We sell to pilots who fly acrobatics by hand while watching live video. They want a ready-built four-rotor drone that takes the usual 5-inch propellers; pack, propellers and action camera are their own.

1. Volume: 5,000 a year.
2. Propellers: 130 mm across the tips, 5 mm bore, M5 nut. Each must give 16.6 N at full throttle, which takes 0.21 N m; it must sustain 0.12 N m.
3. Pack: six cells, 22.2 V (25.2 V full), 1,500 mAh, 250 g, with an XT60 plug. It is flown out in about six minutes, with full throttle for a few seconds at a time. Unplugging takes up to 50 N.
4. Action camera: up to 160 g, on its standard two-finger clamp with an M5 bolt. Camera and pack must stay put at 10 g.
5. Pilot's view: digital 1080p video from a camera whose tilt is set by hand from 0 to 40 degrees up. The video aerial has the standard SMA thread, so that owners can change it.
6. Also on board: 2.4 GHz radio control, satellite positioning, a buzzer for finding a lost drone, and a USB-C port for settings, reachable with the drone closed.
7. To fit our carrying case: at most 300 mm long with aerial and 250 mm wide, without propellers.
8. Mass without pack, propellers and action camera: 550 g at most.
9. Use: dry weather, landing on grass and gravel. Frame and motors mustn't take the scrapes.
10. Repair: an owner must be able to change a broken arm with hex keys, leaving the electronics and body in place. Motors sit on the usual four M3 holes on a 16 mm circle.
11. Works cost: aim for 240 euros.
12. The maker builds small aircraft and their circuit boards. It has no carbon-fibre sheet, and it doesn't wind coils.

# The design

Axes: x forward, y left, z up from the ground, with the origin between the motors.

**What the flying asks**

1. **Thrust and weight.** I expect about 480 g empty. With 25 g of propellers and nuts, the pack and a camera, that makes 0.92 kg, or 9 N. Four times 16.6 N is 66 N, about seven times the weight. At 10 g the pack pushes with 25 N and the camera with 16 N.
2. **Current.** Pilots land with some charge left; 1.3 of the 1.5 Ah in six minutes is 13 A on average. Full throttle is far above that, but short. I size the copper for bursts and let the average set the temperature.

**Where the rotors stand**

3. **A rectangle, 157 mm long by 188 mm wide.** The diagonal is 245 mm. A square on the same diagonal has sides of 173 mm and leaves under 4 mm between the rear propellers and the tail. The rectangle leaves over 9 mm there, and 27 mm between front and rear propellers. Over the motor guards it is 219 mm wide.
4. **The pack goes on top.** Underneath, it would need legs taller than itself, or it would land on gravel.

**A frame that breaks in one place**

5. **Four loose arms between two plates.** A frame routed in one piece has fewer screws, but one broken arm scraps it and everything must come off. Here each arm is held by two M3 screws. A slot, open toward the centre, lets it slide off the screw that carries the boards. The motor is unscrewed and stays on its wires. Turned over, an arm serves the other side, so one part fits all four corners.
6. **Phenolic laminate, by cost.** Carbon is ruled out. Aluminium takes a bend in a crash and leaves the motor crooked. Glass-epoxy is stiffer, but the sheet is dearer, wears cutters faster and would add about 30 g to a 100 g frame. I take phenolic and pay in stiffness.
7. **Arms 6 mm thick.** Through the outer screw hole about 12 mm of width is left. 16.6 N × 87 mm on 12 × 6 mm gives 20 MPa, against roughly 100 MPa for the laminate. At a modulus of 7 GPa the arm's end rises about 2 mm at full thrust.
8. **Plates.** Bottom and middle plates are 3 mm and the top plate 2 mm. 25 N midway between posts 54.4 mm apart puts about 17 MPa in the top plate (25 × 54.4 / 4 on 30 × 2 mm).

**Motors**

9. **Direct drive, with the rotor outside.** At 1800 rpm per volt a motor gives 0.0053 N m per ampere: 0.12 N m at 23 A and 0.21 N m at 40 A, as the propeller asks, but before iron and bearing losses. Unloaded at 22.2 V it reaches 39,960 rpm. A gearbox would add mass and one more thing to break.
10. **Bought stators, own metalwork.** The wound stator is 22 mm across and 7 mm high. Round it turn 14 magnets with a 0.3 mm gap, in a steel ring pressed into a 7075 aluminium bell. Two 4 × 9 × 4 mm ball bearings carry a hollow steel shaft. The thrust passes through the shaft's end screw, washer and O-ring to the lower bearing, whose outer ring rests on a step in the base. The O-ring also takes up end play; how far it gives at full thrust is to be tested.

**Power and electronics in a 36 mm body**

11. **Two boards on a 20 mm screw square.** The speed controller is 31 mm wide between walls 32.6 mm apart. It drives all four motors, with 40 V transistors over the 25.2 V of a full pack. The flight controller sits above it. Silicone grommets soften the vibration that reaches its gyro.
12. **Three bays.** Camera and buzzer are in front, the boards in the middle, video unit and receiver behind.
13. **Wires.** Three wires run along each arm under a cover and enter beneath a hood in the side panel. Two 12 AWG leads arch from the speed controller to the plug, with slack to lift the tail off. An eight-way harness joins the boards, and a six-way lead feeds the video unit. Thin coaxial leads serve the camera and aerials.

**Views and aerials**

14. **Pilot's camera.** Two soft cheeks hold it in a 19 mm bay. An M2 screw a side draws each cheek against its panel, and friction holds the tilt. Ribs stop it at 0 and 40 degrees.
15. **Tail.** The battery plug faces back and 30 degrees up, clear of the pack, with the SMA jack below it. The positioning module leans back 45 degrees behind them, so it turns toward the sky when the drone flies nose down.
16. **Soft parts where it hits.** Motor guards, bumper and skid are TPU. The drone stands on the guards' feet, with the bottom plate 4 mm off the ground. Steel sleeves in the guards let the motor screws tighten on metal.

**How each family is made**

- Plates and arms: routed from sheet. Inside corners are rounded for the cutter.
- Guards, bumper, skid, camera cheeks, action-camera mount, tail holder and positioning tray: moulded TPU with drafted walls. At 5,000 sets a year moulds pay, where printing would take hours a set.
- Side panels: moulded PC-ABS. Arm covers: moulded PC.
- Standoffs: turned and tapped aluminium, 32 and 23 mm long.
- Motor base and bell: turned and milled 7075, anodised. Flux ring: turned from steel tube, plated. Shaft: turned, hardened, ground.
- Two circuit boards: made and populated in-house.
- Battery pad: die-cut rubber.
- Bought: stators, magnets, bearings, camera, video unit, radio, positioning module, buzzer, connectors, aerials and screws.

**Order of assembly**

1. Lay the arms on the bottom plate, add the middle plate with its press nuts, and screw up from below.
2. Fit standoffs, bumper and skid.
3. Build and balance each rotor, slide it through the upper bearing, then fit the lower bearing, O-ring, washer and screw. Screw motor and guard to the arm together.
4. Fit receiver, buzzer and video unit. Solder the phase wires, then fit both boards.
5. Stick on the arm covers and slide the panels down the standoffs.
6. Fit the camera, then the tail with its plug, and solder the battery leads to pads that lie open from above.
7. Fit positioning module and receiver aerial, then top plate, action-camera mount, battery pad and video aerial.
8. Load the settings. Power up through a current limiter, without propellers, and check each motor's direction, and that the arming switch and a lost signal each stop all four.

**Check against the brief**

- Volume: processes chosen for 5,000 a year.
- Propellers' bore and nut: met, each shaft ends in an M5 thread.
- Thrust: peak torque not shown. 40 A × 0.0053 gives 0.212 N m against 0.21, before losses, and 40 A is the winding's limit. Unless a brake test shows 0.21 N m at the shaft, the motor needs a stator rated for more current, and so does the speed controller, whose outputs are also sized for 40 A. The 16.6 N, and the heat at a lasting 0.12 N m, are to be tested.
- Pack: voltage met. Six minutes' flight and the 50 N pull at the plug are to be tested.
- Pack at 10 g: the top plate carries it, at 17 MPa against roughly 100. Whether the pack stays put depends on the owner's straps and is to be tested. Camera at 10 g: missed by estimate, and its grip is to be tested. Its soft mount may nod by about half a degree per g, an estimate, which makes 5 degrees at 10 g. Before release the mount needs a harder TPU, the grade to be found by loading it to 10 g; it may pass more vibration to the picture. Its clamp: met, three prongs leave two 3.2 mm gaps for the fingers, and an M5 nut takes the bolt.
- Pilot's camera: met, 0 to 40 degrees between stops; grip to be tested. SMA aerial: met, 6.2 mm of 1/4-36 thread stands free and 5.54 mm is needed. Digital 1080p: the video unit is specified for it, but the camera's entry gives no resolution, so its order must ask for 1080p.
- Radio, positioning, buzzer: fitted. USB-C: the right panel has a window for the plug, centred on the socket at the flight controller's edge. The window is 13 × 7 mm and the plug's grip up to 12.35 × 6.5 mm, which leaves 0.25 mm above and below. The board rides on soft grommets, so the fit is to be tested.
- Size: met, about 254 mm long of 300 and 219 mm wide of 250.
- Mass: met by estimate. The pieces come to about 462 g before wires, some 480 g with them, of the 550 g allowed. That is over my own budget of 405 g.
- Landing: on level ground and grass the soft parts carry the drone; their wear is to be tested. Missed on coarse gravel, where stones can reach the screw heads, 2.35 mm up, and in a tumble, because the guards end below the motors. Before release the guards need taller feet, and walls that rise round the motors within the 250 mm width but end below the propellers, to be tried on gravel and in tumbles; both add mass. The walls may hold back cooling air, so the motors' heat is to be tested with them on.
- Arm change: met. Two frame screws and four motor screws come out, the board screw in the arm's slot is eased, and the cover is peeled off. Motor holes: met, four for M3 on a 16 mm circle.
- Cost: not costed, so the 240 euros aren't shown. The bought parts' prices and the works' hours must be added up before release. Phenolic sheet, one arm for four corners and moulded soft parts serve it.

Weak spots:

- The arms are flexible, and their vibration may reach the gyro. Glass-epoxy in the same outline is the first remedy.
- All motors at 23 A draw 92 A, and at full throttle 160 A, through a plug sold for 60 A. The pack's own plug fixes that, so full throttle is for seconds only. Even 92 A is half over the plug's rating, for the minute that the pack lasts. This stays open: the buyer must be asked to choose between a larger plug on both packs and drone and a current limit in the speed controller.
- At 92 A the speed controller may run 80 K warmer, an estimate. Its rating needs a bench test.
- There is no fuse or switch; pulling the plug cuts the power. That puts a hand between the rear propellers, 58 mm apart, so the motors must stop first. The flight controller is set at the works to run them only while the radio's arming switch is on, and to stop them when its signal is lost. The leaflet in the box tells the pilot to switch off and wait until the propellers stand still. Both settings are to be proved without propellers before release.

The changes to the action-camera mount and the guards aren't in the model yet: it still has the softer mount and the low guards that end below the motors.

design.py (build123d, millimetres) builds the pieces and their assembly, and ends with product, the parts list, where each made piece names the folder of its shop programs. Its other words: bodies: what moves as one, the first standing still; joins: how the copies of a body hold; joints: a tree, each at 0 in the pose drawn; holds_by: the pair that keeps a setting, or hand, or load; stops: copies that meet at the end of a range; cables: drawn only; order: each copy with the way it comes from, and how far; show: about six seconds of the product at work; yearly: how many are made in a year; spec: the ratings, loads, sizes and flows of such a product; drives: what moves each axis; tools: tool points with their payload; balances: it walks, flies, swims or balances. Part 1 of 2:

FILE: design.py
"""Five-inch freestyle FPV quadcopter, as sold without propellers and battery. X forward, Y left, Z up."""
import math

from build123d import *


# ---- Layout
MOTOR_X, MOTOR_Y = 78.5, 94
ARM_ANGLE, ARM_REACH = math.degrees(math.atan2(MOTOR_Y, MOTOR_X)), math.hypot(MOTOR_X, MOTOR_Y)
CORNERS = [(1, 1), (-1, 1), (-1, -1), (1, -1)]  # front left, rear left, rear right, front right
SIDES = (1, -1)
BOTTOM_T, ARM_T, MIDDLE_T, TOP_T, PAD_T = 3, 6, 3, 2, 2.5  # the pad stands above the screws' heads
BOTTOM_Z = 4
ARM_Z = BOTTOM_Z + BOTTOM_T
DECK_Z = ARM_Z + ARM_T
MIDDLE_TOP = DECK_Z + MIDDLE_T
TOP_Z = 39
ROOF_Z = TOP_Z + TOP_T
NOSE_POST, MID_POST, TAIL_POST = (68, 13.6), (27.2, 13.6), (-69.3, 11)
ARM_SCREW = (23, 27.5)
STACK_PITCH, SPARE_PITCH = 20, 30.5  # standard stack squares, M3
VIDEO_X, VIDEO_PITCH, VIDEO_SPARE_PITCH = -47.5, 25.5, 20  # standard video unit squares, M2
BUZZER_X, BUZZER_SCREW = 38, (45, 5.5)
M3_CLEAR, M2_CLEAR, PRESS_NUT_HOLE, HEAD_POCKET = 3.2, 2.2, 4.2, 6.3
DRAFT, SHUT_OFF = (math.tan(math.radians(a)) for a in (1, 5))  # on a moulding's walls, and where a mould's halves shut on each other

CORNER_R, WINDOW_R = 1.6, 1.1
ROOT_END, ROOT_HALF, WAIST = 40.5, 7, (5.5, 17.4)
BOTTOM_TAIL = [(-74, 13), (-71.6, 15.5), (-57.5, 15.5), (-54.5, 12.8), (-40.5, 12.8), (-37.5, 15.5), (-32.4, 15.5)]
BOTTOM_NOSE = [(31.7, 16.5), (34.5, 14.5), (57, 14.5), (62, 17.8), (70.6, 17.8), (73.2, 15.2), (73.2, 11), (71.8, 7.5), (73.4, 0)]
ARMPIT = (29.2, 21.6)
POST_EAR = [(31.7, 16.5), (31.7, 12.6), (28.4, 8.7)]  # cut off parallel to the arm, which slides out past the video spacer
MIDDLE_NOTCH = [(22, 8), (19.5, 4.5)]
BOTTOM_SLOT_X, BOTTOM_SLOT_Y, BOTTOM_SLOT = 22.8, 3.2, (8, 2.4)
BOTTOM_VENTS = [[(-58, 2.8), (-50, 2.8), (-52, 4.2)], [(-45, 6.4), (-41, 2.8), (-37, 2.8), (-40.4, 3.6), (-44.2, 6.8)]]
NOSE_WINDOW = [(60.5, 0), (62.5, -2.6), (65.5, -2.6), (65.5, 2.6), (62.5, 2.6)]
BUZZER_HOLE = 7
TOP_OUTLINE = [(-71, 5.8), (-74.3, 9.4), (-74.3, 14), (-72, 16.2), (-66.5, 16.2), (-63, 15), (-35, 15), (-32, 17.8), (-23, 17.8), (-20, 15), (19, 15), (22, 17.8),
               (31, 17.8), (38, 15), (47, 13), (56, 13), (64, 17.7), (70.2, 17.7), (72.3, 15.5), (72.3, 11.5), (69, 9.2), (62, 8), (58.5, 4)]
PAD_WINDOWS = [[(-60, 3), (-51, 3), (-53.3, 4.8)], [(-45.4, 6.4), (-41.8, 3.2), (-37.5, 3.2), (-40.6, 4), (-44.2, 7.2)], [(-26.6, 4), (-22, 4), (-23.6, 5.6)],
               [(-14.3, 6.5), (-13, 4), (-11.7, 6.2)], [(9, 6.6), (10.6, 6.4), (10, 7.6)]]
TOP_WINDOW = [(18, 3), (23.6, 3), (25.6, 5.4), (23, 5.8)]
TOP_CENTRE_WINDOWS = [[(29, 0), (31, -1.6), (33, 0), (31, 1.6)], [(41, 0), (43, -2.6), (48, -2.6), (50, 0), (48, 2.6), (43, 2.6)]]
PAD_HALF, PAD_WINDOW_R = 12.5, 1.3
PAD_NOTCH = [(x - MID_POST[0], y) for x, y in ((-4.8, PAD_HALF), (-2, 9.7), (2, 9.7), (4.8, PAD_HALF))]  # round a top screw's head
PAD_OUTLINE = [(-66, 6), (-59, PAD_HALF), *PAD_NOTCH, (12.5, PAD_HALF), (15.4, 9.5)]

# ---- Arm and motor guard; the pad is drawn about the front left motor
ARM_ROOT = [(19, 7), (13, 0.05), (5, 0.05), (0.05, 5), (0.05, 16.6), (4.4, 16.6)]  # the four roots butt on each other
ROOT_SLOT = 12  # open toward the centre, so that an arm comes off the stack screw with the boards in place
NECK, NECK_HALF = 106, 5.2
MOTOR_PAD = [(-13.7, -1.4), (-12.7, 1.2), (-7.4, 6), (-4.4, 11.8), (-2.7, 12.9), (1.9, 12.9), (3.4, 11.5), (5.9, 6.7), (17, 6.2), (18.7, 4.5), (18.7, 0.4), (6.9, -7.9),
             (2.6, -13.8), (-1, -14.4)]
MOTOR_PCD, MOTOR_RELIEF = 16, 7  # standard 16 x 16 motor face, M3
GUARD_WALL, GUARD_PLAY, GUARD_BEVEL, GUARD_R = 2.8, 0.1, 2, 2.6
LIMITER, LIMITER_SQUEEZE = (3.1, 4.5, 3), 0.2  # bore, outside, length: a motor screw tightens on this sleeve, and ends 1.2 under the winding
LIMITER_Z = ARM_Z - LIMITER[2]
GUARD_SOLE, GUARD_SEAT, GUARD_WAIST, GUARD_TOP = 2.2, LIMITER_Z - LIMITER_SQUEEZE, 5.4, 12
GUARD_MOUTH, GUARD_HORNS = [(-5, -19.5), (-19, -5.5)], [(-17.2, -2.6), (-1.8, -17.6)]
FOOT_ROOT = [(-6, -2.5), (-2.5, 4), (16.5, 6), (18, 1), (7.5, -6.5), (1, -6.5)]
FOOT_TIP = [(-2.5, -1), (-0.5, 2.6), (14.5, 4.6), (15.5, 1.8), (6.5, -3.6), (2, -3.6)]
FOOT_CORE, FOOT_CORE_Z = 5.5, 3

# ---- Arm cover: distance along the arm, half width, height
COVER_ROWS, COVER_WALL, COVER_LEAN = [(45, 5.8, 4.7), (56, 5.7, 3.2), (100.5, 5.2, 3.2)], 1.05, 1.2
COVER_FILLET = 0.6  # inside
SLEEVE_FROM, SLEEVE_TO, SLEEVE_SECTION = 101, 108, (7.4, 2.9)
PHASE_D, PHASE_PITCH = 1.7, 1.85

# ---- Bumper and skid: left halves
SHOE_Z, SHOE_SEAT, SHOE_TOP = 1, 2.7, 7
BUMPER = [(66, 8), (62.5, 12), (60, 16), (60, 19.6), (71.4, 19.6), (75, 16), (75, 10.6), (73.7, 7.5), (75.3, 0)]
BUMPER_MOUTH = 57
SKID = [(-74, 6), (-75.8, 8), (-75.8, 13.8), (-72.4, 17.7), (-66.4, 17.7), (-63.4, 14), (-63.4, 8.2), (-65.4, 6)]
SKID_LIP = (-72.6, -66.4)

# ---- Standoffs
POST_D, POST_THREAD, POST_CORE, POST_CHAMFER = 5, 10, 2.5, 0.3
LONG_POST, SHORT_POST = TOP_Z - ARM_Z, TOP_Z - MIDDLE_TOP

# ---- Side panel (the left one); outlines are x, z
PANEL_TOP, PANEL_FOOT, PANEL_SILL = TOP_Z - 0.05, ARM_Z + 0.05, MIDDLE_TOP + 0.4
PANEL_Y, PANEL_WALL, NOSE_Y, NOSE_INSIDE, FINGER_Y, FINGER_INSIDE = 17.9, 1.6, 13.8, 11.8, 16, 13.8
PANEL_OUTSIDE = [(-120, FINGER_Y), (-100, FINGER_Y), (-86, PANEL_Y), (44, PANEL_Y), (51, NOSE_Y), (82, NOSE_Y)]
TAIL_INSIDE = [(-88, 14.5), (-77, 15.7), (-45, 15.7), (-35, PANEL_Y - PANEL_WALL)]  # thicker, for a 45 N knock across the fingers
PANEL_INSIDE = [(-120, FINGER_INSIDE), (-100, FINGER_INSIDE), *TAIL_INSIDE, (43.5, PANEL_Y - PANEL_WALL), (50.5, NOSE_INSIDE), (82, NOSE_INSIDE)]
TAIL_SEAM = [(-86, 24), (-77, 30), (-74.8, 30)]
ARM_GATE = [(39, 4.5), (37.2, 6.5), (37.2, DECK_Z + 0.5), (34.2, PANEL_SILL)]  # an arm slides out through it with the panel in place
FINGER_ROOT = [(-93.7, 12.8), (-93.7, 13.8), (-94.6, 14.5)]
PANEL_OUTLINE = [(71.5, PANEL_TOP), (77.8, 26.5), (71.5, 14.5), (71.5, PANEL_FOOT), (44, PANEL_FOOT), (42, 4.5), *ARM_GATE, *[(-x, z) for x, z in ARM_GATE[::-1]],
                 (-60.5, 4.5), (-64.5, 8.6), (-74.5, 8.6), (-79, 4), (-94.5, 4), (-96.5, 6), (-96, 10.5), *FINGER_ROOT, (-112.5, 14.5), (-116, 18.3),
                 (-113, 22.5), (-100, 24), *TAIL_SEAM, (-74.8, PANEL_TOP), (-66, PANEL_TOP), (-64, 37), (-35, 37), (-33, PANEL_TOP), (-20.5, PANEL_TOP),
                 (-18.5, 37), (18, 37), (20, PANEL_TOP)]
RIB_H, RIB_BEVEL = 1.6, 0.9
PANEL_RIBS = [
    [(-7.5, 16.6), (7.5, 16.6), (12, 22.6), (15.5, 22.6), (27.5, 34.2), (38.5, 34.2), (43.6, 29), (43.6, 35), (40.5, 38.4), (21, 38.4), (4.5, 21), (-4.5, 21), (-21, 38.4),
     (-27, 38.4), (-30, 35.8), (-58, 35.8), (-67.5, 26.5), (-64.5, 23.8), (-56, 32.4), (-25, 32.4), (-15.5, 22.6), (-12, 22.6)],
    [(-61.5, 20.6), (-42, 20.6), (-42, 12), (-38.5, 8.5), (-38.5, 23), (-33, 28.4), (-35.4, 30.6), (-41.4, 24.4), (-59, 24.4)],
    [(-74.3, 38), (-74.3, 33.4), (-69.2, 28.4), (-66.8, 30.8)],
    [(-72.4, 29), (-85, 16.4), (-82.6, 14.2), (-70, 26.8)],
    [(38.5, 18.6), (43.6, 18.6), (43.6, 27), (40.6, 27), (40.6, 21.6), (38.5, 21.6)]]
LOW_RIB_H, LOW_RIB_BEVEL = 1, 0.6
LOW_RIBS = [[(-27.4, 21.6), (-29, 20), (-36.6, 27.6), (-35, 29.2)], [(-62, 22.4), (-63.4, 21), (-67, 24.6), (-70.4, 21.2), (-71.8, 22.6), (-67, 27.4)]]
BEAD_W, BEAD_H, BEAD_BEVEL = 1.5, 0.6, 0.4
BEADS = [[(14.6, 24.2), (26.8, 36), (39.2, 36), (42, 33.2)], [(-14.6, 24.2), (-24.4, 34.1), (-56.8, 34.1), (-64.4, 26.5)]]  # along the two arches
VEE, VEE_RAMP, VEE_BREAK = [(4.5, 21), (21, 38.4)], 2.2, (0.42, 0.48)  # the flanks slope down into the louvred field; the rear one is parted
FINGER_RIB, FINGER_RIB_Y, FINGER_RIB_BEVEL = [(-84, 15), (-108.4, 15), (-108.4, 22.4), (-100, 23.5), (-84, 23.5)], (15.4, 17.6), 1.8
SLEEVE_FOOT, SLEEVE_FOOT_Y, SLEEVE_FOOT_BEVEL = (6.8, 15), (15.4, 18.6), 0.9  # width, top
HOLE_RIM = 1.4
NOSE_RIB = [(52, 7.6), (62.6, 7.6), (62.6, 12.6), (56, 12.6), (52, 16.6)]
LOUVRES, LOUVRE_H = [(24.4, 8), (28.4, 15), (32.4, 22)], 1.6  # height, length
USB_WINDOW = (13, 7)  # takes a USB-C plug's 12.35 x 6.5 overmould
LUG_R, LUG_T, LUG_BORE, SLEEVE_AF, SLEEVE_MOUTH = 4.2, 3, 5.3, 8.2, 5.6
LUG_SLOT = 5.9  # the nose sleeve locates the panel, and the lugs' slots take up its shrinkage
MID_LUGS, TAIL_LUGS = (22.8, PANEL_TOP - LUG_T), (8.8, 27)
HOOD_FOOT, HOOD_CROWN, HOOD_TOP = [(8.4, 17), (15.6, 25.6), (26, 17)], [(10, 17), (16.2, 24.4), (25.4, 17)], 22.4
HOOD_ROOM, HOOD_CEILING = [(10.8, 15), (11.3, 16.6), (19.2, 26), (23.2, 26), (23.4, 15)], 20.7
DIPOLE_AT, DIPOLE_HOLE, TIE_HOLE_AT, TIE_HOLE = (-92.5, 7.8), 3, (-83, 9), 3.4
TRAY_SCREW, TRAY_SCREW_CLEAR = (-111.5, 18.3), 2.4

# ---- Camera, about its pivot
CAMERA_AT, CAMERA_TILT, CAMERA_BAY = (60, 24), 40, 19  # standard 19 mm bay
CAMERA_BACK, CAMERA_FRONT, CAMERA_SIDE = -5.5, 2.5, 12.4
LENS = [(2.5, 5), (7, 5), (8.5, 7.2), (12, 7.2), (12.5, 6.6), (12.5, 5.2), (11.9, 4.8)]  # x, radius
CHEEK_BACK, CHEEK_FRONT, CHEEK_H, CHEEK_W, CHEEK_HUB = -10.5, 4.5, 19, 9.2, 6.6
PIVOT_BOSS, PIVOT_BOSS_Y, PIVOT_NUT_Y = 6.6, 14.7, 6.7
STOP_RIB, STOP_Y, STOP_ARM = (6, 2.2), 4, 5  # tilt stops
M2_NUT, M3_NUT, LOCK_NUT_H = (4, 1.6), (5.5, 2.4), 4

# ---- Action-camera mount: standard three-prong face, M5
MOUNT = [(33, 7), (30, 9.5), (25, 10), (23.2, 12), (23.2, 15.4), (25.4, 17.6), (30, 17.6), (38, 13.8), (46, 12.6), (55, 12.6), (64.5, 17.6), (70.2, 17.6), (72.2, 15.5),
         (72.2, 11.6), (69.5, 9.6), (62, 8), (59.5, 5)]
MOUNT_PLINTH = [(33.6, 7.6), (31.6, 10.6), (32.6, 14.6), (38, 13), (46, 11.9), (55, 11.9), (63, 15.4), (64.2, 10), (61.4, 8.6), (58.9, 5.4)]
MOUNT_EAR_T, MOUNT_PLINTH_T = 1.5, 3.4
# Buttresses lead from each outer prong to the heads of its two screws: x, y inside and outside at the foot, the same at the ridge, height
BUTTRESSES = [[(52, 5, 8.5, 5.2, 8.2, 14), (56, 5, 12.4, 5.6, 9.6, 9.5), (61.4, 8.2, 15.6, 9, 13.8, 6.6), (64.9, 9, 17.2, 9.8, 16, 4.6)],
              [(41, 5, 8.5, 5.2, 8.2, 14), (37, 5, 13.8, 5.6, 10.4, 8), (33, 7.4, 15.8, 8.6, 14, 5.8), (30.3, 9.6, 17, 10.4, 16, 4.4)]]
EYE_X, EYE_Z, EYE_R, EYE_BORE, PRONG_FOOT = 46.5, 11, 7.5, 5.2, 10.5
PRONG_T, PRONG_GAP, PRONG_OUTER, PRONG_FLOOR = 3, 3.2, 8.7, EYE_Z - EYE_R - 0.5  # the camera's fingers are as round as the prongs
M5_NUT, NUT_BOSS_R, NUT_BOSS_Y, NUT_POCKET_AF, NUT_POCKET_Y = (8, 4.7), 6, 12, 7.6, 7  # the pocket grips the nut; the thumb screw comes with the camera

# ---- Tail holder. Its face has the frame TAIL: x across, y up the face, z out of it
TAIL_CORNER, TAIL_SLOPE = (-87, 49), 30
TAIL = Plane((TAIL_CORNER[0], 0, TAIL_CORNER[1]), x_dir=(0, -1, 0), z_dir=(-math.cos(math.radians(TAIL_SLOPE)), 0, math.sin(math.radians(TAIL_SLOPE))))
TAIL_FRONT, TAIL_TONGUE, TAIL_WALL, TAIL_SIDE_WALL = -75, [(-75.5, 9.2), (-71.5, 5)], 3, 2.2
TAIL_FLANK, TAIL_FLANK_INSIDE = [(-110, 7), (-101, 7), (-95, 16.6), (-86, PANEL_Y)], [(-110, 5.2), (-99.2, 5.2), (-93.4, 14.5)]
TAIL_CROWN, TAIL_STEP, TAIL_RIB_PITCH, TAIL_RIB = 11.5, 1, 4.5, (1.4, 0.5, 11)
PLUG_DROP, PLUG_BODY, PLUG_FLANGE, PLUG_SCREWS, PLUG_PINS, PLUG_CUP = 8, (15.6, 8.2, 13), (30, 11, 2), 24, 7.2, 4  # XT60
PLUG_BOSS, PLUG_SCREW_CLEAR, PLUG_OPENING, PLUG_LAND = (14, 7), 2.7, (3.8, 13.2), 0.7
PLUG_NUT, PLUG_NUT_SEAT, TRAP_GRIP = (5, 2), 4.5, 0.1  # M2.5 nuts lie in traps behind the flange
JACK_DROP, JACK_D, JACK_AF, JACK_HOLE = 20.5, 6.35, 8, 6.5  # SMA, 1/4-36
JACK_BOSS, JACK_SKIRT = (9.4, 1.5), (6.8, 5.8, 1.6)  # the boss runs out downward
JACK_WALL, JACK_SEAT, JACK_TAIL = 4, 1.5, 8.5  # the jack's hexagon is sunk in the wall from inside, so that it can't turn
JACK_PITCH, JACK_NUT_T, JACK_TIP, AERIAL_NUT = 0.706, 1.8, 9.5, (4.3, 10.1)  # 6.2 of thread stands free of the nut; the SMA face asks 5.54
AERIAL_SLEEVE, AERIAL_STEM, AERIAL_HEAD = (5.2, 27), (3.8, 125, 8.6), (14, 15.6)  # diameter, end; diameter, bend radius, angle; diameter, length
DIPOLE_SPAN, DIPOLE_WIRE, DIPOLE_D = 58, 1.1, 3.4

# ---- Positioning module and its tray. The frame TRAY lies in the patch's face: x across, y up the slope
TRAY_TILT = math.radians(45)
TRAY = Plane((-124.7, 0, 22.2), x_dir=(0, -1, 0), z_dir=(-math.sin(TRAY_TILT), 0, math.cos(TRAY_TILT)))
TRAY_L, TRAY_RIM, TRAY_BASE, TRAY_BEVEL, TRAY_FLOOR, TRAY_PLAY = 27, -3.5, -15, 2.5, 1.6, 0.15
PATCH, PATCH_T, GPS_SIDE, GPS_SEAT, TRAY_WELL, TRAY_NOTCH, TRAY_PILOT = 18, 4, 20, -7.5, 16, 6, 1.7

# ---- Motor 2207, from the arm's top face
BASE_D, BASE_T, BASE_BEVEL, BASE_SHOULDER, BASE_TUBE, BASE_H = 24, 3.8, 1.5, 12.4, 10.96, 14.5
BASE_NOTCH_W, BASE_NOTCH_R = 6, 6.8  # ways for leads and air
BEARING = (4, 9, 4)  # 684
BEARING_Z, BEARING_SEAT, BEARING_STEP, INNER_RING, OUTER_RING_BORE = (2.5, 10.5), 8.99, 7.6, 5.6, 6
STATOR_D, STATOR_H, STATOR_Z, STATOR_BORE, SLOTS = 22, 7, 6, 11, 12
YOKE_R, TOOTH_W, SHOE_R, SLOT_MOUTH = 6.7, 2, 10.45, 1.3
COIL_ROWS = [(6.9, 3.2, 9.2), (10, 4.7, 10.2)]  # radius, width, height
POLES, AIR_GAP, MAGNET_ARC, MAGNET_H = 14, 0.3, 18, 7
MAGNET_TOP = STATOR_Z + (STATOR_H + MAGNET_H) / 2
RING_BORE, RING_D, RING_H, RING_LEAD = 25.6, 28.48, 7, 0.3  # its wall carries half a pole's flux under 1.7 T; pressed into the bell, 0.08 tight, so that a hot bell keeps its grip
BELL_D, BELL_BORE, BELL_LIP, BELL_STEP, BELL_CEILING, BELL_CEILING_R = 30, 28.4, 5, 12.2, 15.7, 10.8
# A ledge in the bell has a pocket for the end of each magnet: the teeth between them space the poles, and the flux ring stops on the teeth
LEDGE_R, LEDGE_TOP, POCKET_END, POCKET_R, POCKET_PLAY = 12, 14.5, 14.05, 1, 0.04
BELL_ROUND, BELL_CROWN, HUB_FOOT_R, HUB_R, HUB_TOP, HUB_BORE = 5, 18.5, 5.8, 4.3, 19.8, 5.5
SPOKES, BELL_WINDOW_R, BELL_BEVEL = 6, 1.6, 0.3
BELL_WINDOW, BELL_SLOT_AT, BELL_SLOT = [(8.6, 0), (12, -2), (12.2, 0), (12, 2)], 10, (7.6, 3.2)
SHAFT_END, SHAFT_TIP, SHAFT_D, SHAFT_SEAT, SHAFT_BORE = 1.7, 35, 3.99, 5.53, 2.05  # the journal slides in the bearings
SHAFT_STEP, SHAFT_COLLAR, COLLAR_T, PROP_D, PROP_PITCH = 5.4, 7, 0.8, 5, 0.8  # standard M5 propeller shaft
PROP_RUN_OUT, SHAFT_TAP, SHAFT_TAP_DEPTH = 2, 2.5, 5
END_WASHER = (2.7, 6, 0.5)

# ---- Electronics
BOARD_T, BOARD_HOLE, BOARD_R = 1.6, 4, 2
ESC_SIZE, FC_SIZE = (44, 31), (38, 31)
TONGUE_END, TONGUE_HALF = -36, 10  # reaches back between the standoffs, for the battery's pads, the shunts and the suppressor
PRESS_NUT = (6.3, 1.5, 0.9)
GROMMET_D, GROMMET_SHORT, GROMMET_LONG = 6, 1.9, 2.5  # its flanges as squeezed by a tenth; the long ones face each other
GROMMET_H = GROMMET_SHORT + BOARD_T + GROMMET_LONG
STACK_Z = MIDDLE_TOP + PRESS_NUT[1]
ESC_Z = STACK_Z + GROMMET_SHORT
FC_Z = ESC_Z + BOARD_T + 2 * GROMMET_LONG
PHASE_PADS, PHASE_PAD_Y, PHASE_HOLE = (12.4, 15.2, 18), 14, 1.1
BATTERY_PAD, BATTERY_LEAD, LEAD_HOLE = (-32.8, 6.6), 4.4, 3.5  # 12 AWG in silicone
CAPACITOR, CAPACITOR_X, CAPACITOR_LEGS, CAPACITOR_WIRE, CAPACITOR_REACH = (10, 16), TONGUE_END, 5, 0.6, 6
CAPACITOR_RISE = 2.2  # its legs are cranked, to lift it clear of the hot video unit
CAPACITOR_Z = ESC_Z + BOARD_T + CAPACITOR_WIRE / 2 + CAPACITOR_RISE
STAKING = (7, 7, 1.8)  # length, width and depth of the bead that bonds the capacitor to the board's underside
SOCKET_DEPTH, SOCKET_H, SOCKET_SET_BACK, PLUG_OUT, WIRE_D = 4.25, 2.9, 0.7, 2, 0.7  # JST SH, 1 mm pitch
SERIAL_PAD_X, SERIAL_PADS = -17.4, (6.6, 8.5, 10.4, 12.3)
BUZZER_PAD_X, BUZZER_PADS = 17.4, (7.6, 9.5)
USB_SOCKET, USB_DEPTH, USB_TONGUE = (8.94, 3.2, 7.3), 6.2, (6.7, 0.7)  # width, height, length; depth of the mouth; width and height
USB_Z = FC_Z + BOARD_T + USB_SOCKET[1] / 2
VIDEO_SPACER, VIDEO_BOARD, VIDEO_CAN = (4, 6), (30, 1.2), (21, 2.2, 1.6)
RECEIVER_X, RECEIVER = -62.5, (19, 12, 3.6)
BUZZER_BOARD, BUZZER_POST = (15, 17, 1.2), 3.6


# ---- Sketch helpers
def mirrored(half):
    """A whole outline from its left half."""
    return [*half, *[(x, -y) for x, y in reversed(half) if y]]


def flipped(points, sx=1, sy=-1):
    return [(sx * x, sy * y) for x, y in points]


def turned(point, degrees):
    a = math.radians(degrees)
    return (point[0] * math.cos(a) - point[1] * math.sin(a), point[0] * math.sin(a) + point[1] * math.cos(a))


def on_arm(along, across):
    """A place on the front left arm, in plan."""
    return turned((along, across), ARM_ANGLE)


def inset(points, by):
    """The outline with each edge moved inward."""
    corners = [Vector(p) for p in points]
    sense = math.copysign(1, sum(a.cross(b).Z for a, b in zip(corners, corners[1:] + corners[:1])))
    moved = []
    for before, corner, after in zip(corners[-1:] + corners, corners, corners[1:] + corners[:1]):
        m, n = (Vector(0, 0, sense).cross(way).normalized() for way in (corner - before, after - corner))
        moved.append(tuple(corner + (m + n) * (by / (1 + m.dot(n))))[:2])
    return moved


def outline(points, radius=0, plane=Plane.XY):
    """A face of straight edges whose corners are rounded as far as the edges allow."""
    corners = [Vector(p) for p in points]
    if not radius:
        return plane * Face(Wire.make_polygon(corners))
    arcs = []
    for before, corner, after in zip(corners[-1:] + corners, corners, corners[1:] + corners[:1]):
        a, b = (before - corner).normalized(), (after - corner).normalized()
        half = math.radians(a.get_angle(b)) / 2
        reach = min(radius / math.tan(half), 0.48 * (before - corner).length, 0.48 * (after - corner).length)
        crown = corner + (a + b).normalized() * (reach * (1 - math.sin(half)) / math.cos(half))
        arcs.append((corner + a * reach, crown, corner + b * reach))
    edges = [e for arc, following in zip(arcs, arcs[1:] + arcs[:1]) for e in (Edge.make_three_point_arc(*arc), Edge.make_line(arc[2], following[0]))]
    return plane * Face(Wire(edges))


def window(core, radius):
    """The opening that a round cutter leaves on its way round the core."""
    return Face(Wire.make_polygon([Vector(p) for p in core]).offset_2d(radius))


def sections(points, rows, radius=0, plane=Plane.XY):
    """An outline at several heights, each row a height and an inset: the sections of a drafted or bevelled loft."""
    return [outline(inset(points, by), radius, plane.offset(height)) for height, by in rows]


def rectangle(x0, x1, y0, y1):
    return [(x0, y0), (x1, y0), (x1, y1), (x0, y1)]


def square(pitch, x=0):
    return [(x + i * pitch / 2, j * pitch / 2) for i, j in CORNERS]


def pair(point):
    return [(point[0], side * point[1]) for side in SIDES]


def four(point):
    return [(i * point[0], j * point[1]) for i, j in CORNERS]


def side_plane(y):
    """Sketches in x and z; the normal points to -Y."""
    return Plane.XZ.offset(-y)


def lathe(points):
    """A half section in radius and height, to revolve about Z."""
    return outline(points, plane=Plane.XZ)


def rod(diameter, start, end):
    way = Vector(end) - Vector(start)
    return Solid.make_cylinder(diameter / 2, way.length, Plane(start, z_dir=way))


def hexagon(across_flats, centre=(0, 0)):
    return [tuple(Vector(centre) + Vector(turned((across_flats / math.sqrt(3), 0), 60 * k)))[:2] for k in range(6)]


UP, LEFT, BASED = (0, 0, 1), (0, 1, 0), (Align.CENTER, Align.CENTER, Align.MIN)
MOTOR_HOLES = [turned((MOTOR_PCD / 2, 0), 90 * k) for k in range(4)]
ROOT_LOBE = [WAIST, on_arm(ROOT_END, ROOT_HALF), on_arm(ROOT_END, -ROOT_HALF), ARMPIT]
BOTTOM_OUTLINE = mirrored(BOTTOM_TAIL + flipped(ROOT_LOBE[::-1], -1, 1) + ROOT_LOBE + BOTTOM_NOSE)


def make_bottom_plate():
    with BuildPart() as plate:
        extrude(outline(BOTTOM_OUTLINE, CORNER_R), BOTTOM_T, UP)
        with BuildSketch():
            with Locations(*pair(NOSE_POST), *pair(TAIL_POST), *four(MID_POST), *four(ARM_SCREW), *square(STACK_PITCH), *square(SPARE_PITCH)):
                Circle(M3_CLEAR / 2)
            with Locations(*pair(BUZZER_SCREW)):
                Circle(M2_CLEAR / 2)
            with Locations((BUZZER_X, 0)):
                Circle(BUZZER_HOLE / 2)
            with Locations(*four((BOTTOM_SLOT_X, BOTTOM_SLOT_Y))):
                SlotOverall(*BOTTOM_SLOT)
            for outer, inner in zip(square(VIDEO_PITCH, VIDEO_X), square(VIDEO_SPARE_PITCH, VIDEO_X)):
                SlotCenterPoint((Vector(outer) + Vector(inner)) / 2, outer, M2_CLEAR)
        extrude(amount=BOTTOM_T, mode=Mode.SUBTRACT)
        for core in (NOSE_WINDOW, *BOTTOM_VENTS, *map(flipped, BOTTOM_VENTS)):
            extrude(window(core, WINDOW_R), BOTTOM_T, UP, mode=Mode.SUBTRACT)
    return plate.part


def make_middle_plate():
    front = ROOT_LOBE + POST_EAR + MIDDLE_NOTCH
    with BuildPart() as plate:
        extrude(outline(mirrored(flipped(front[::-1], -1, 1) + front), CORNER_R), MIDDLE_T, UP)
        with Locations(*four(MID_POST), *square(SPARE_PITCH)):
            Hole(M3_CLEAR / 2)
        with Locations(*four(ARM_SCREW), *square(STACK_PITCH)):
            Hole(PRESS_NUT_HOLE / 2)
    return plate.part


def make_top_plate():
    paired = [*PAD_WINDOWS, TOP_WINDOW]
    with BuildPart() as plate:
        extrude(outline(mirrored(TOP_OUTLINE), CORNER_R), TOP_T, UP)
        with Locations(*pair(NOSE_POST), *pair(TAIL_POST), *four(MID_POST)):
            Hole(M3_CLEAR / 2)
        for core in (*paired, *map(flipped, paired), *TOP_CENTRE_WINDOWS):
            extrude(window(core, WINDOW_R), TOP_T, UP, mode=Mode.SUBTRACT)
    return plate.part


def make_battery_pad():
    with BuildPart() as pad:
        extrude(outline(mirrored(PAD_OUTLINE), CORNER_R), PAD_T, UP)
        for core in (*PAD_WINDOWS, *map(flipped, PAD_WINDOWS)):
            extrude(window(core, PAD_WINDOW_R), PAD_T, UP, mode=Mode.SUBTRACT)
    return pad.part


def make_arm():
    """Along +X from the frame's centre. Turned over, it serves the other hand."""
    def own(points):
        return [turned(p, -ARM_ANGLE) for p in points]

    def at_motor(points):
        return own([(MOTOR_X + x, MOTOR_Y + y) for x, y in points])

    edge = [(ROOT_END, -ROOT_HALF), *own([ARMPIT, *POST_EAR, *ARM_ROOT]), (ROOT_END, ROOT_HALF), (NECK + 2, NECK_HALF), *at_motor(MOTOR_PAD), (NECK, -NECK_HALF)]
    with BuildPart() as arm:
        extrude(outline(edge, CORNER_R), ARM_T, UP)
        with Locations(*own([MID_POST, ARM_SCREW, square(SPARE_PITCH)[0]]), *at_motor(MOTOR_HOLES)):
            Hole(M3_CLEAR / 2)
        with BuildSketch():
            x, y = own(square(STACK_PITCH))[0]
            SlotCenterPoint((x - ROOT_SLOT / 2, y), (x, y), M3_CLEAR + 0.2)
        extrude(amount=ARM_T, mode=Mode.SUBTRACT)
        with Locations((ARM_REACH, 0)):
            Hole(MOTOR_RELIEF / 2)
    return arm.part


def standoff(length):
    r, c = POST_D / 2, POST_CHAMFER
    end = [(POST_CORE / 2, POST_THREAD), (1.5, POST_THREAD), (1.5, 0), (r - c, 0), (r, c)]
    with BuildPart() as post:
        revolve(lathe(end + [(x, length - z) for x, z in reversed(end)]), Axis.Z)
    return post.part


def make_long_standoff():
    return standoff(LONG_POST)


def make_short_standoff():
    return standoff(SHORT_POST)


# ---- Guards and covers
def make_left_guard():
    """For the front left and rear right motors."""
    skin = [GUARD_HORNS[0], *inset([*MOTOR_PAD, *GUARD_MOUTH], -GUARD_WALL)[1:len(MOTOR_PAD) - 1], GUARD_HORNS[1]]
    rise = GUARD_TOP - GUARD_WAIST
    with BuildPart() as guard:
        loft(sections(skin, [(GUARD_SOLE, GUARD_BEVEL), (GUARD_WAIST, 0), (GUARD_TOP, rise * DRAFT)], GUARD_R), ruled=True)
        loft([outline(FOOT_TIP, 1), outline(FOOT_ROOT, 1, Plane.XY.offset(GUARD_SOLE))], ruled=True)
        loft(sections([*MOTOR_PAD, *GUARD_MOUTH], [(ARM_Z, -GUARD_PLAY), (GUARD_TOP, -GUARD_PLAY - rise * DRAFT)], CORNER_R), ruled=True, mode=Mode.SUBTRACT)
        with Locations(*MOTOR_HOLES):
            Cone(HEAD_POCKET / 2 + 0.1, HEAD_POCKET / 2, GUARD_SEAT, align=BASED, mode=Mode.SUBTRACT)
            Hole(LIMITER[1] / 2 - 0.05)
        with Locations((0, 0, FOOT_CORE_Z)):
            Cone(FOOT_CORE / 2, FOOT_CORE / 2 + 0.2, ARM_Z - FOOT_CORE_Z, align=BASED, mode=Mode.SUBTRACT)
    return guard.part


def make_right_guard():
    left = make_left_guard()
    with BuildPart() as guard:
        add(left.mirror(Plane.XZ))
    return guard.part


def shoe(half, post, room):
    """A soft shoe under one end of the bottom plate, with a lip up its edge."""
    rise = SHOE_TOP - BOTTOM_Z
    with BuildPart() as part:
        loft(sections(half, [(SHOE_Z, 1), (SHOE_SEAT, 0), (SHOE_TOP, (SHOE_TOP - SHOE_SEAT) * DRAFT)], 0.8), ruled=True)
        loft(sections(room, [(BOTTOM_Z, -GUARD_PLAY), (SHOE_TOP, -GUARD_PLAY - rise * DRAFT)]), ruled=True, mode=Mode.SUBTRACT)
        with Locations(*pair(post)):
            Cylinder(HEAD_POCKET / 2, SHOE_SEAT, align=BASED, mode=Mode.SUBTRACT)
            Hole(M3_CLEAR / 2)
    return part.part


def make_bumper():
    return shoe(mirrored(BUMPER), NOSE_POST, mirrored([(BUMPER_MOUTH, BOTTOM_NOSE[3][1]), *BOTTOM_NOSE[4:]]))


def make_skid():
    edge = BOTTOM_TAIL[1][1]
    room = [(-78, 19), (SKID_LIP[0], 19), (SKID_LIP[0], edge), (SKID_LIP[1], edge), (SKID_LIP[1], 19), (-61, 19)]
    return shoe(mirrored(SKID), TAIL_POST, mirrored(room))


def cover_sections(wall=0):
    """The cover's outside, or with a wall the room for the three phase wires, rounded under the roof."""
    faces = []
    for x, half, high in COVER_ROWS:
        foot, crown, top = half - wall * 1.08, half - COVER_LEAN - wall * 0.75, high - wall
        face = outline([(-foot, 0), (foot, 0), (crown, top), (-crown, top)], plane=Plane.YZ.offset(x))
        faces.append(face.fillet_2d(COVER_FILLET, face.vertices().sort_by(Axis.Z)[2:]) if wall else face)
    return faces


def make_arm_cover():
    with BuildPart() as cover:
        loft(cover_sections(), ruled=True)
        loft(cover_sections(COVER_WALL), ruled=True, mode=Mode.SUBTRACT)
    return cover.part


# ---- Side panels
def tilt_stop(place, angle):
    """A rib on the wall that stands edge-on to the cheek's push."""
    lean = (PANEL_Y - STOP_Y) * DRAFT * 0.6
    with BuildPart() as rib:
        for y, more in ((STOP_Y, 0), (PANEL_Y, 2 * lean)):
            with BuildSketch(side_plane(y)), Locations(Vector(CAMERA_AT) + Vector(place)):
                SlotOverall(STOP_RIB[0] + more, STOP_RIB[1] + more, rotation=angle)
        loft(ruled=True)
        extrude(outline([(0, 0), *[(x, y - 0.5) for x, y in PANEL_OUTSIDE[3:]], (PANEL_OUTSIDE[-1][0], 0)]), TOP_Z, UP, mode=Mode.INTERSECT)
    return rib.part


def tilt_stops():
    """The cheek's back meets one when level, and its underside the other at full tilt."""
    back = STOP_RIB[0] / 2 - STOP_Y * DRAFT
    return [tilt_stop((CHEEK_BACK - back, -STOP_ARM), 0), tilt_stop(turned((-STOP_ARM, -CHEEK_H / 2 - back), CAMERA_TILT), CAMERA_TILT + 90)]


def panel_lugs():
    """Centre and underside of each lug that rides on a standoff."""
    return [((i * MID_POST[0], MID_POST[1]), z) for i in SIDES for z in MID_LUGS] + [(TAIL_POST, z) for z in TAIL_LUGS]


def lug(centre, z):
    (x, y), root, tip = centre, PANEL_Y - PANEL_WALL / 2, centre[1] - LUG_R
    lean = (root - tip) * DRAFT
    with BuildPart() as part:
        with BuildSketch(Plane.XY.offset(z)):
            with Locations(centre):
                Circle(LUG_R)
            with Locations((x, root + LUG_R)):
                Rectangle(4 * LUG_R, 2 * LUG_R, mode=Mode.SUBTRACT)
            a, b = turned((LUG_R, 0), -3), (LUG_R + (root - y) * math.tan(math.radians(3)), root - y)
            add(outline([(x - a[0], y + a[1]), (x + a[0], y + a[1]), (x + b[0], y + b[1]), (x - b[0], y + b[1])]))
        extrude(amount=LUG_T)
        wedge = [(root, z), (root, z + LUG_T), (tip, z + LUG_T - lean), (tip, z + lean)]
        extrude(outline(wedge, plane=Plane.YZ.offset(x)), 2 * LUG_R, both=True, mode=Mode.INTERSECT)
    return part.part


def lug_slot(centre, low, high):
    with BuildPart() as room:
        with BuildSketch(Plane((*centre, low))):
            SlotOverall(LUG_SLOT, LUG_BORE)
        extrude(amount=high - low)
    return room.part


def hood(sense):
    """The three-cornered roof under which an arm's wires go in."""
    with BuildPart() as part:
        loft([outline(flipped(HOOD_FOOT, sense, 1), plane=Plane.XY.offset(PANEL_SILL)), outline(flipped(HOOD_CROWN, sense, 1), plane=Plane.XY.offset(HOOD_TOP))], ruled=True)
        wedge = [(PANEL_Y - 1, PANEL_SILL), (27, PANEL_SILL + 0.3), (27, HOOD_TOP - 0.6), (PANEL_Y - 1, HOOD_TOP)]
        extrude(outline(wedge, plane=Plane.YZ), 30, both=True, mode=Mode.INTERSECT)
    return part.part


def hood_room(sense):
    with BuildPart() as room:
        extrude(outline(flipped(HOOD_ROOM, sense, 1)), HOOD_TOP, UP)
        wedge = [(15, MIDDLE_TOP - 1), (27, MIDDLE_TOP - 1), (27, HOOD_CEILING - 0.3), (15, HOOD_CEILING)]
        extrude(outline(wedge, plane=Plane.YZ), 30, both=True, mode=Mode.INTERSECT)
    return room.part


def sleeve_bore():
    middle = (PANEL_FOOT + PANEL_TOP) / 2
    return [(0, PANEL_FOOT), (SLEEVE_MOUTH / 2, PANEL_FOOT), (LUG_BORE / 2 - 0.05, middle), (SLEEVE_MOUTH / 2, PANEL_TOP), (0, PANEL_TOP)]


def ridge(points, foot, crown, bevel):
    """A bevelled rib on the panel's outside, between two values of y."""
    return Solid.make_loft([face.outer_wire() for face in sections(points, [(0, 0), (foot - crown, bevel)], plane=side_plane(foot))], ruled=True)


def band(line, width):
    """The outline of a strip along an open line."""
    ways = [(Vector(b) - Vector(a)).normalized().cross(Vector(UP)) for a, b in zip(line, line[1:])]
    across = [(m + n) * (width / 2 / (1 + m.dot(n))) for m, n in zip(ways[:1] + ways, ways + ways[-1:])]
    return [tuple(Vector(p) + v * side)[:2] for side in SIDES for p, v in list(zip(line, across))[::side]]


def vee_ramp(sense, start, end):
    """A stretch of the sloping face inside one flank of the V."""
    low, high = (Vector(sense * x, PANEL_Y, z) for x, z in VEE)
    way = (high - low).normalized()
    inward, foot = Vector(-sense * way.Z, 0, abs(way.X)), low + (high - low) * start
    section = [(VEE_RAMP, -0.2), (-RIB_BEVEL - 0.2, RIB_H - 0.1), (-RIB_BEVEL - 0.2, -0.2)]
    return Solid.extrude(Face(Wire.make_polygon([foot + inward * u + Vector(LEFT) * v for u, v in section])), (high - low) * (end - start))


def panel_ridges():
    (width, top), crown, x = SLEEVE_FOOT, PANEL_Y + RIB_H, NOSE_POST[0]
    return [*(ridge(rib, PANEL_Y, crown, RIB_BEVEL) for rib in PANEL_RIBS), ridge(NOSE_RIB, NOSE_Y, NOSE_Y + RIB_H, RIB_BEVEL),
            *(ridge(rib, PANEL_Y, PANEL_Y + LOW_RIB_H, LOW_RIB_BEVEL) for rib in LOW_RIBS), *(ridge(band(line, BEAD_W), crown, crown + BEAD_H, BEAD_BEVEL) for line in BEADS),
            vee_ramp(1, 0, 0.85), vee_ramp(-1, 0, VEE_BREAK[0]), vee_ramp(-1, VEE_BREAK[1], 0.85), ridge(FINGER_RIB, *FINGER_RIB_Y, FINGER_RIB_BEVEL),
            ridge(rectangle(x - width / 2, x + width / 2, PANEL_FOOT + 0.2, top), *SLEEVE_FOOT_Y, SLEEVE_FOOT_BEVEL)]


def side_panel(usb):
    lugs, hoods, rooms = [lug(*place) for place in panel_lugs()], [hood(s) for s in SIDES], [hood_room(s) for s in SIDES]
    stops, ridges = tilt_stops(), panel_ridges()
    with BuildPart() as panel:
        extrude(outline(PANEL_OUTSIDE + PANEL_INSIDE[::-1]), TOP_Z, UP)
        extrude(outline(PANEL_OUTLINE, plane=Plane.XZ), 30, LEFT, mode=Mode.INTERSECT)
        add(ridges + lugs + hoods + stops)
        for at, d, crown in ((DIPOLE_AT, DIPOLE_HOLE, PANEL_Y), (TIE_HOLE_AT, TIE_HOLE, PANEL_Y + LOW_RIB_H)):
            with Locations(side_plane(crown)), Locations(at):
                Cone(d / 2 + HOLE_RIM - 0.4, d / 2 + HOLE_RIM + 0.4, PANEL_WALL, align=BASED)
        add(rooms, mode=Mode.SUBTRACT)
        extrude(outline(hexagon(SLEEVE_AF, NOSE_POST), plane=Plane.XY.offset(PANEL_FOOT)), PANEL_TOP - PANEL_FOOT, UP)
        revolve(Pos(*NOSE_POST) * lathe(sleeve_bore()), Axis(NOSE_POST, UP), mode=Mode.SUBTRACT)
        for centre, z in panel_lugs():
            add(lug_slot(centre, z, z + LUG_T), mode=Mode.SUBTRACT)
        x, z = CAMERA_AT
        add(rod(PIVOT_BOSS, (x, NOSE_INSIDE, z), (x, PIVOT_BOSS_Y, z)))
        with Locations(side_plane(NOSE_INSIDE)), Locations(CAMERA_AT):
            Cone(PIVOT_BOSS / 2, PIVOT_BOSS / 2 - 0.3, NOSE_INSIDE - CAMERA_BAY / 2, align=BASED)
        with BuildSketch(Plane.XZ):
            for at, d in ((CAMERA_AT, M2_CLEAR), (DIPOLE_AT, DIPOLE_HOLE), (TIE_HOLE_AT, TIE_HOLE), (TRAY_SCREW, TRAY_SCREW_CLEAR)):
                with Locations(at):
                    Circle(d / 2)
            if usb:
                with Locations((0, USB_Z)):
                    RectangleRounded(*USB_WINDOW, 2)
            else:
                for height, length in LOUVRES:
                    with Locations((0, height)):
                        SlotOverall(length, LOUVRE_H)
        extrude(amount=-30, mode=Mode.SUBTRACT)
    return panel.part


def make_left_panel():
    return side_panel(usb=False)


def make_right_panel():
    left = side_panel(usb=True)
    with BuildPart() as panel:
        add(left.mirror(Plane.XZ))
    return panel.part


# ---- Camera and action-camera mount
def cheek_rooms():
    """The pockets in a cheek's inner face, each as the two sections of a loft: camera, lens, lead, nut. The two that break out of the wall lean more."""
    half, snug = CAMERA_SIDE / 2, 0.6 * DRAFT
    rooms = [(rectangle(CAMERA_BACK, CAMERA_FRONT, -half, half), half, snug), (rectangle(0, CHEEK_FRONT + 1, -5.2, 5.2), 5.2, SHUT_OFF),
             (rectangle(CHEEK_BACK - 1, 0, -3, 3), 2.5, SHUT_OFF), (hexagon(M2_NUT[0] + 0.05), PIVOT_NUT_Y + M2_NUT[1], snug)]
    return [sections(points, [(0, -depth * lean), (-depth, 0)], plane=Plane.XZ) for points, depth, lean in rooms]


def make_camera_cheek():
    corner = 1
    shape = mirrored([(CHEEK_BACK, CHEEK_H / 2 - corner), (CHEEK_BACK + corner, CHEEK_H / 2), (CHEEK_FRONT - 2 * corner, CHEEK_H / 2), (CHEEK_FRONT, CHEEK_H / 2 - 2 * corner)])
    with BuildPart() as cheek:
        loft(sections(shape, [(0, 0), (-CHEEK_W, CHEEK_W * DRAFT)], plane=Plane.XZ), ruled=True)
        add(rod(CHEEK_HUB, (0, CHEEK_W, 0), (0, CAMERA_BAY / 2, 0)))
        for room in cheek_rooms():
            loft(room, ruled=True, mode=Mode.SUBTRACT)
        add(rod(M2_CLEAR, (0, 0, 0), (0, CAMERA_BAY, 0)), mode=Mode.SUBTRACT)
    return cheek.part


def make_camera():
    with BuildPart() as camera:
        extrude(outline(rectangle(-CAMERA_SIDE / 2, CAMERA_SIDE / 2, -CAMERA_SIDE / 2, CAMERA_SIDE / 2), 0.8, Plane.YZ.offset(CAMERA_BACK)), CAMERA_FRONT - CAMERA_BACK, (1, 0, 0))
        revolve(outline([(LENS[0][0], 0), *LENS, (LENS[-1][0], 0)]), Axis.X)
    return camera.part


def tombstone(radius, foot):
    """A prong seen from the side: round about the eye, spreading to its foot."""
    dx, dz = turned((radius, 0), math.degrees(math.acos(radius / math.hypot(foot, EYE_Z)) - math.atan2(EYE_Z, foot)))
    a, b, c, d = (EYE_X - foot, 0), (EYE_X + foot, 0), (EYE_X + dx, EYE_Z + dz), (EYE_X - dx, EYE_Z + dz)
    return Plane.XZ * Face(Wire([Edge.make_line(a, b), Edge.make_line(b, c), Edge.make_three_point_arc(c, (EYE_X, EYE_Z + radius), d), Edge.make_line(d, a)]))


def make_action_mount():
    top = EYE_Z + EYE_R
    lean, middle, outer = (top - PRONG_FLOOR) * DRAFT * 0.6, PRONG_T / 2, PRONG_T / 2 + PRONG_GAP
    with BuildPart() as mount:
        extrude(tombstone(EYE_R, PRONG_FOOT), PRONG_OUTER, both=True)
        extrude(outline([(PRONG_OUTER, 0), (PRONG_OUTER - 2 * lean, top), (2 * lean - PRONG_OUTER, top), (-PRONG_OUTER, 0)], plane=Plane.YZ), 2 * EYE_X, (1, 0, 0), mode=Mode.INTERSECT)
        extrude(Pos(0, NUT_POCKET_Y, 0) * tombstone(NUT_BOSS_R, NUT_BOSS_R + 1), NUT_BOSS_Y - NUT_POCKET_Y, LEFT)
        extrude(outline(mirrored(MOUNT), 1), MOUNT_EAR_T, UP)
        loft(sections(mirrored(MOUNT_PLINTH), [(MOUNT_EAR_T, 0), (MOUNT_PLINTH_T, 0.8)]), ruled=True)
        for s in SIDES:
            for rows in BUTTRESSES:
                loft([outline(flipped([(a, 1), (b, 1), (d, high), (c, high)], s, 1), plane=Plane.YZ.offset(x)) for x, a, b, c, d, high in rows], ruled=True)
            slot = [(middle, PRONG_FLOOR), (outer, PRONG_FLOOR), (outer + lean, top), (middle - lean, top)]
            extrude(outline(flipped(slot, s, 1), plane=Plane.YZ), 2 * EYE_X, (1, 0, 0), mode=Mode.SUBTRACT)
        with Locations(*pair(NOSE_POST), *pair(MID_POST)):
            Hole(M3_CLEAR / 2)
        add(rod(EYE_BORE, (EYE_X, -NUT_BOSS_Y, EYE_Z), (EYE_X, NUT_BOSS_Y, EYE_Z)), mode=Mode.SUBTRACT)
        loft(nut_pocket(), ruled=True, mode=Mode.SUBTRACT)
    return mount.part


def nut_pocket():
    return sections(hexagon(NUT_POCKET_AF, (EYE_X, EYE_Z)), [(-NUT_POCKET_Y, 0), (-NUT_BOSS_Y, -0.07)], plane=Plane.XZ)


# ---- Tail
def on_tail(drop, out):
    """x and z of a place so far down the tail holder's face, and so far out of it."""
    p = TAIL.from_local_coords((0, -drop, out))
    return (p.X, p.Z)


TAIL_SILL = [(-110, TAIL_SEAM[0][1] + 0.05), *[(x, z + 0.05) for x, z in TAIL_SEAM[:2]], (-60, TAIL_SEAM[1][1] + 0.05)]

def tail_room():
    """The holder's hollow, open below and toward the speed controller, with the shaft that rises from it to the plug's opening, the nuts' traps and the jack's pocket."""
    half, high, gate = PANEL_Y - TAIL_SIDE_WALL, TAIL_CORNER[1], TAIL_POST[1] - LUG_R
    plan = [*TAIL_FLANK_INSIDE, (TAIL_FLANK[-1][0], half), (TAIL_FRONT - 2, half), (TAIL_FRONT - 2, gate), (TAIL_TONGUE[1][0] + 0.3, gate)]
    side = [on_tail(40, -JACK_WALL), on_tail(PLUG_BOSS[0], -JACK_WALL), on_tail(PLUG_BOSS[0], -PLUG_BOSS[1]), on_tail(TAIL_WALL, -PLUG_BOSS[1]), on_tail(TAIL_WALL, -30), (-60, 10)]
    (top, bottom), wide = PLUG_OPENING, PLUG_BODY[0] / 2 + 0.1
    x, z = on_tail(bottom, 0)
    with BuildPart() as shaft:
        loft(sections(rectangle(x + PLUG_LAND, TAIL_FRONT - 4, -wide, wide), [(z - 12, -0.25), (high, 0)]), ruled=True)
        extrude(outline([on_tail(top, 0), on_tail(top, -20), on_tail(40, -20), on_tail(40, 0)], plane=Plane.XZ), 30, both=True, mode=Mode.INTERSECT)
    with BuildPart() as room:
        loft(sections(mirrored(plan), [(20, -0.2), (high, 0.3)]), ruled=True)
        extrude(outline(side, plane=Plane.XZ), 30, both=True, mode=Mode.INTERSECT)
        add(shaft.part)
        for s in SIDES:
            corners = [(s * PLUG_SCREWS / 2 + u, v) for u, v in (turned(p, 30) for p in hexagon(PLUG_NUT[0] - TRAP_GRIP))][:3]
            trap = [*corners, *[(u, PLUG_DROP - PLUG_BOSS[0] - 1) for u, _ in corners[::-2]]]
            extrude(outline(trap, plane=tail_face(PLUG_DROP).offset(-PLUG_NUT_SEAT)), PLUG_BOSS[1] - PLUG_NUT_SEAT, -TAIL.z_dir)
        extrude(outline(hexagon(JACK_AF - TRAP_GRIP), plane=tail_face(JACK_DROP).offset(-JACK_SEAT)), JACK_WALL - JACK_SEAT, -TAIL.z_dir)
    return room.part


def plug_shape(more=0):
    """The XT60 outline: two corners are cut off to key it."""
    x, y, cut = PLUG_BODY[0] / 2 + more, PLUG_BODY[1] / 2 + more, 2.4
    return [(-x, -y), (x - cut, -y), (x, -y + cut), (x, y - cut), (x - cut, y), (-x, y)]


def tail_face(drop):
    return Plane(TAIL.from_local_coords((0, -drop, 0)), x_dir=TAIL.x_dir, z_dir=TAIL.z_dir)


def tail_holes():
    """The holes for the plug's screws and the jack, all square to the face: mouth, diameter, depth."""
    screws = [(tail_face(PLUG_DROP).from_local_coords((s * PLUG_SCREWS / 2, 0, 0)), PLUG_SCREW_CLEAR, PLUG_NUT_SEAT) for s in SIDES]
    return [*screws, (tail_face(JACK_DROP).from_local_coords((0, 0, JACK_BOSS[1])), JACK_HOLE, JACK_BOSS[1] + JACK_SEAT)]


def tail_moulding():
    high, sill = TAIL_CORNER[1], TAIL_SILL[0][1]
    plan = [*TAIL_FLANK, (TAIL_FRONT, PANEL_Y), (TAIL_FRONT, TAIL_TONGUE[0][1] - 0.5), TAIL_TONGUE[1]]
    crown = [(TAIL_CROWN - 0.5, 0), (TAIL_CROWN + 0.3, -TAIL_STEP), (PANEL_Y - 1.6, -TAIL_STEP), (PANEL_Y + 0.4, -TAIL_STEP - 2), (PANEL_Y + 0.4, -40)]
    room, (land_x, land_z) = tail_room(), on_tail(PLUG_OPENING[1], 0)
    with BuildPart() as holder:
        extrude(outline(crown + flipped(crown[::-1], -1, 1), plane=TAIL), 30, -TAIL.z_dir)
        loft(sections(mirrored(plan), [(sill, 0), (high, (high - sill) * DRAFT * 0.7)]), ruled=True, mode=Mode.INTERSECT)
        with BuildSketch(tail_face(JACK_DROP + JACK_SKIRT[2])):
            Ellipse(*JACK_SKIRT[:2], rotation=90)
        with BuildSketch(tail_face(JACK_DROP).offset(JACK_BOSS[1])):
            Circle(JACK_BOSS[0] / 2)
        loft()
        extrude(outline([*TAIL_SILL, (-60, 0), (-110, 0)], plane=Plane.XZ), 30, both=True, mode=Mode.SUBTRACT)
        width, rise, length = TAIL_RIB
        for k in (-1, 0, 1):
            rib = [(k * TAIL_RIB_PITCH + x, y) for x, y in ((-width / 2, 0), (width / 2, 0), (width / 4, rise), (-width / 4, rise))]
            extrude(outline(rib, plane=TAIL), length, -TAIL.z_dir)
        for x, y in pair(TAIL_POST):
            ear = rectangle(TAIL_FRONT - 1, x + LUG_R, y - LUG_R, y + LUG_R)
            loft(sections(ear, [(TAIL_SILL[-1][1], 0), (PANEL_TOP, 0.15)], LUG_R - 0.4), ruled=True)
            loft(sections(rectangle(TAIL_FRONT - 1, x, y - LUG_R, y + LUG_R), [(TAIL_SILL[-1][1], 0), (PANEL_TOP, 0.15)]), ruled=True)
        add(room, mode=Mode.SUBTRACT)
        with Locations((land_x + PLUG_LAND, 0, land_z)):
            Box(2 * PLUG_LAND, PLUG_BODY[0] + 0.2, 2 * PLUG_LAND, align=BASED, mode=Mode.SUBTRACT)
        with Locations(*[(x, y, TAIL_SILL[-1][1]) for x, y in pair(TAIL_POST)]):
            Cone(POST_D / 2 + 0.2, POST_D / 2 + 0.05, PANEL_TOP - TAIL_SILL[-1][1], align=BASED, mode=Mode.SUBTRACT)
    return holder.part


def make_tail_holder():
    moulding = tail_moulding()
    with BuildPart() as holder:
        add(moulding)
        for mouth, d, depth in tail_holes():
            add(rod(d, mouth, mouth - TAIL.z_dir * depth), mode=Mode.SUBTRACT)
    return holder.part


def make_battery_plug():
    flange_w, flange_h, flange_t = PLUG_FLANGE
    with BuildPart() as plug:
        extrude(outline(plug_shape()), PLUG_BODY[2], (0, 0, -1))
        extrude(outline(rectangle(-flange_w / 2, flange_w / 2, -flange_h / 2, flange_h / 2), 3.5), flange_t, UP)
        extrude(outline(plug_shape(-0.9), plane=Plane.XY.offset(flange_t)), 8, (0, 0, -1), mode=Mode.SUBTRACT)
        with Locations(*[(s * PLUG_SCREWS / 2, 0) for s in SIDES]):
            Hole(PLUG_SCREW_CLEAR / 2)
        for s in SIDES:
            add(rod(3.5, (s * PLUG_PINS / 2, 0, -7), (s * PLUG_PINS / 2, 0, 1)))
            add(rod(4.2, (s * PLUG_PINS / 2, 0, -PLUG_BODY[2] - PLUG_CUP), (s * PLUG_PINS / 2, 0, -PLUG_BODY[2])))
    return plug.part


def make_antenna_jack():
    with BuildPart() as jack:
        add(rod(JACK_D, (0, 0, -JACK_SEAT), (0, 0, JACK_TIP)))
        extrude(outline(hexagon(JACK_AF), plane=Plane.XY.offset(-JACK_SEAT)), JACK_WALL - JACK_SEAT, (0, 0, -1))
        add(rod(3.4, (0, 0, -JACK_TAIL), (0, 0, -JACK_SEAT)))
    return jack.part


def nut(across_flats, height, bore):
    r = across_flats / math.sqrt(3)
    bevel = (r - across_flats / 2) * 0.6
    with BuildPart() as part:
        extrude(outline(hexagon(across_flats)), height, UP)
        revolve(lathe([(bore / 2, 0), (across_flats / 2 - 0.02, 0), (r + 0.02, bevel), (r + 0.02, height - bevel), (across_flats / 2 - 0.02, height), (bore / 2, height)]), Axis.Z, mode=Mode.INTERSECT)
    return part.part


def make_jack_nut():
    return nut(JACK_AF, JACK_NUT_T, JACK_D)


def make_antenna_plug():
    with BuildPart() as plug:
        extrude(outline(hexagon(JACK_AF), 0.6, Plane.XY.offset(AERIAL_NUT[0])), AERIAL_NUT[1] - AERIAL_NUT[0], UP)
        add(rod(JACK_D, (0, 0, 0), (0, 0, JACK_TIP)), mode=Mode.SUBTRACT)
    return plug.part


def make_video_antenna():
    (sleeve_d, sleeve_end), (stem_d, bend, angle), (head_d, head_l) = AERIAL_SLEEVE, AERIAL_STEM, AERIAL_HEAD
    droop = Axis((0, -bend, sleeve_end), (1, 0, 0))
    with BuildPart() as antenna:
        revolve(lathe([(0, AERIAL_NUT[1]), (sleeve_d / 2, AERIAL_NUT[1]), (sleeve_d / 2, sleeve_end - 3), (stem_d / 2 + 0.2, sleeve_end), (0, sleeve_end)]), Axis.Z)
        revolve(Face(Wire.make_circle(stem_d / 2, Plane.XY.offset(sleeve_end))), droop, angle)
        head = lathe([(0, 0), (head_d / 2 - 1.6, 0), (head_d / 2, 1.4), (head_d / 2 - 0.3, head_l - 1.2), (head_d / 2 - 1.5, head_l), (0, head_l)])
        add(Solid.revolve(head, 360, Axis.Z).translate((0, 0, sleeve_end - 0.1)).rotate(droop, angle))
    return antenna.part


def make_dipole():
    with BuildPart() as dipole:
        add(rod(DIPOLE_D, (0, -PANEL_Y, 0), (0, PANEL_Y, 0)))
        add(rod(DIPOLE_WIRE, (0, -DIPOLE_SPAN / 2, 0), (0, DIPOLE_SPAN / 2, 0)))
    return dipole.part


def tray_screw():
    """The screws' axis in the tray's own y and z."""
    p = TRAY.to_local_coords(Vector(TRAY_SCREW[0], 0, TRAY_SCREW[1]))
    return p.Y, p.Z
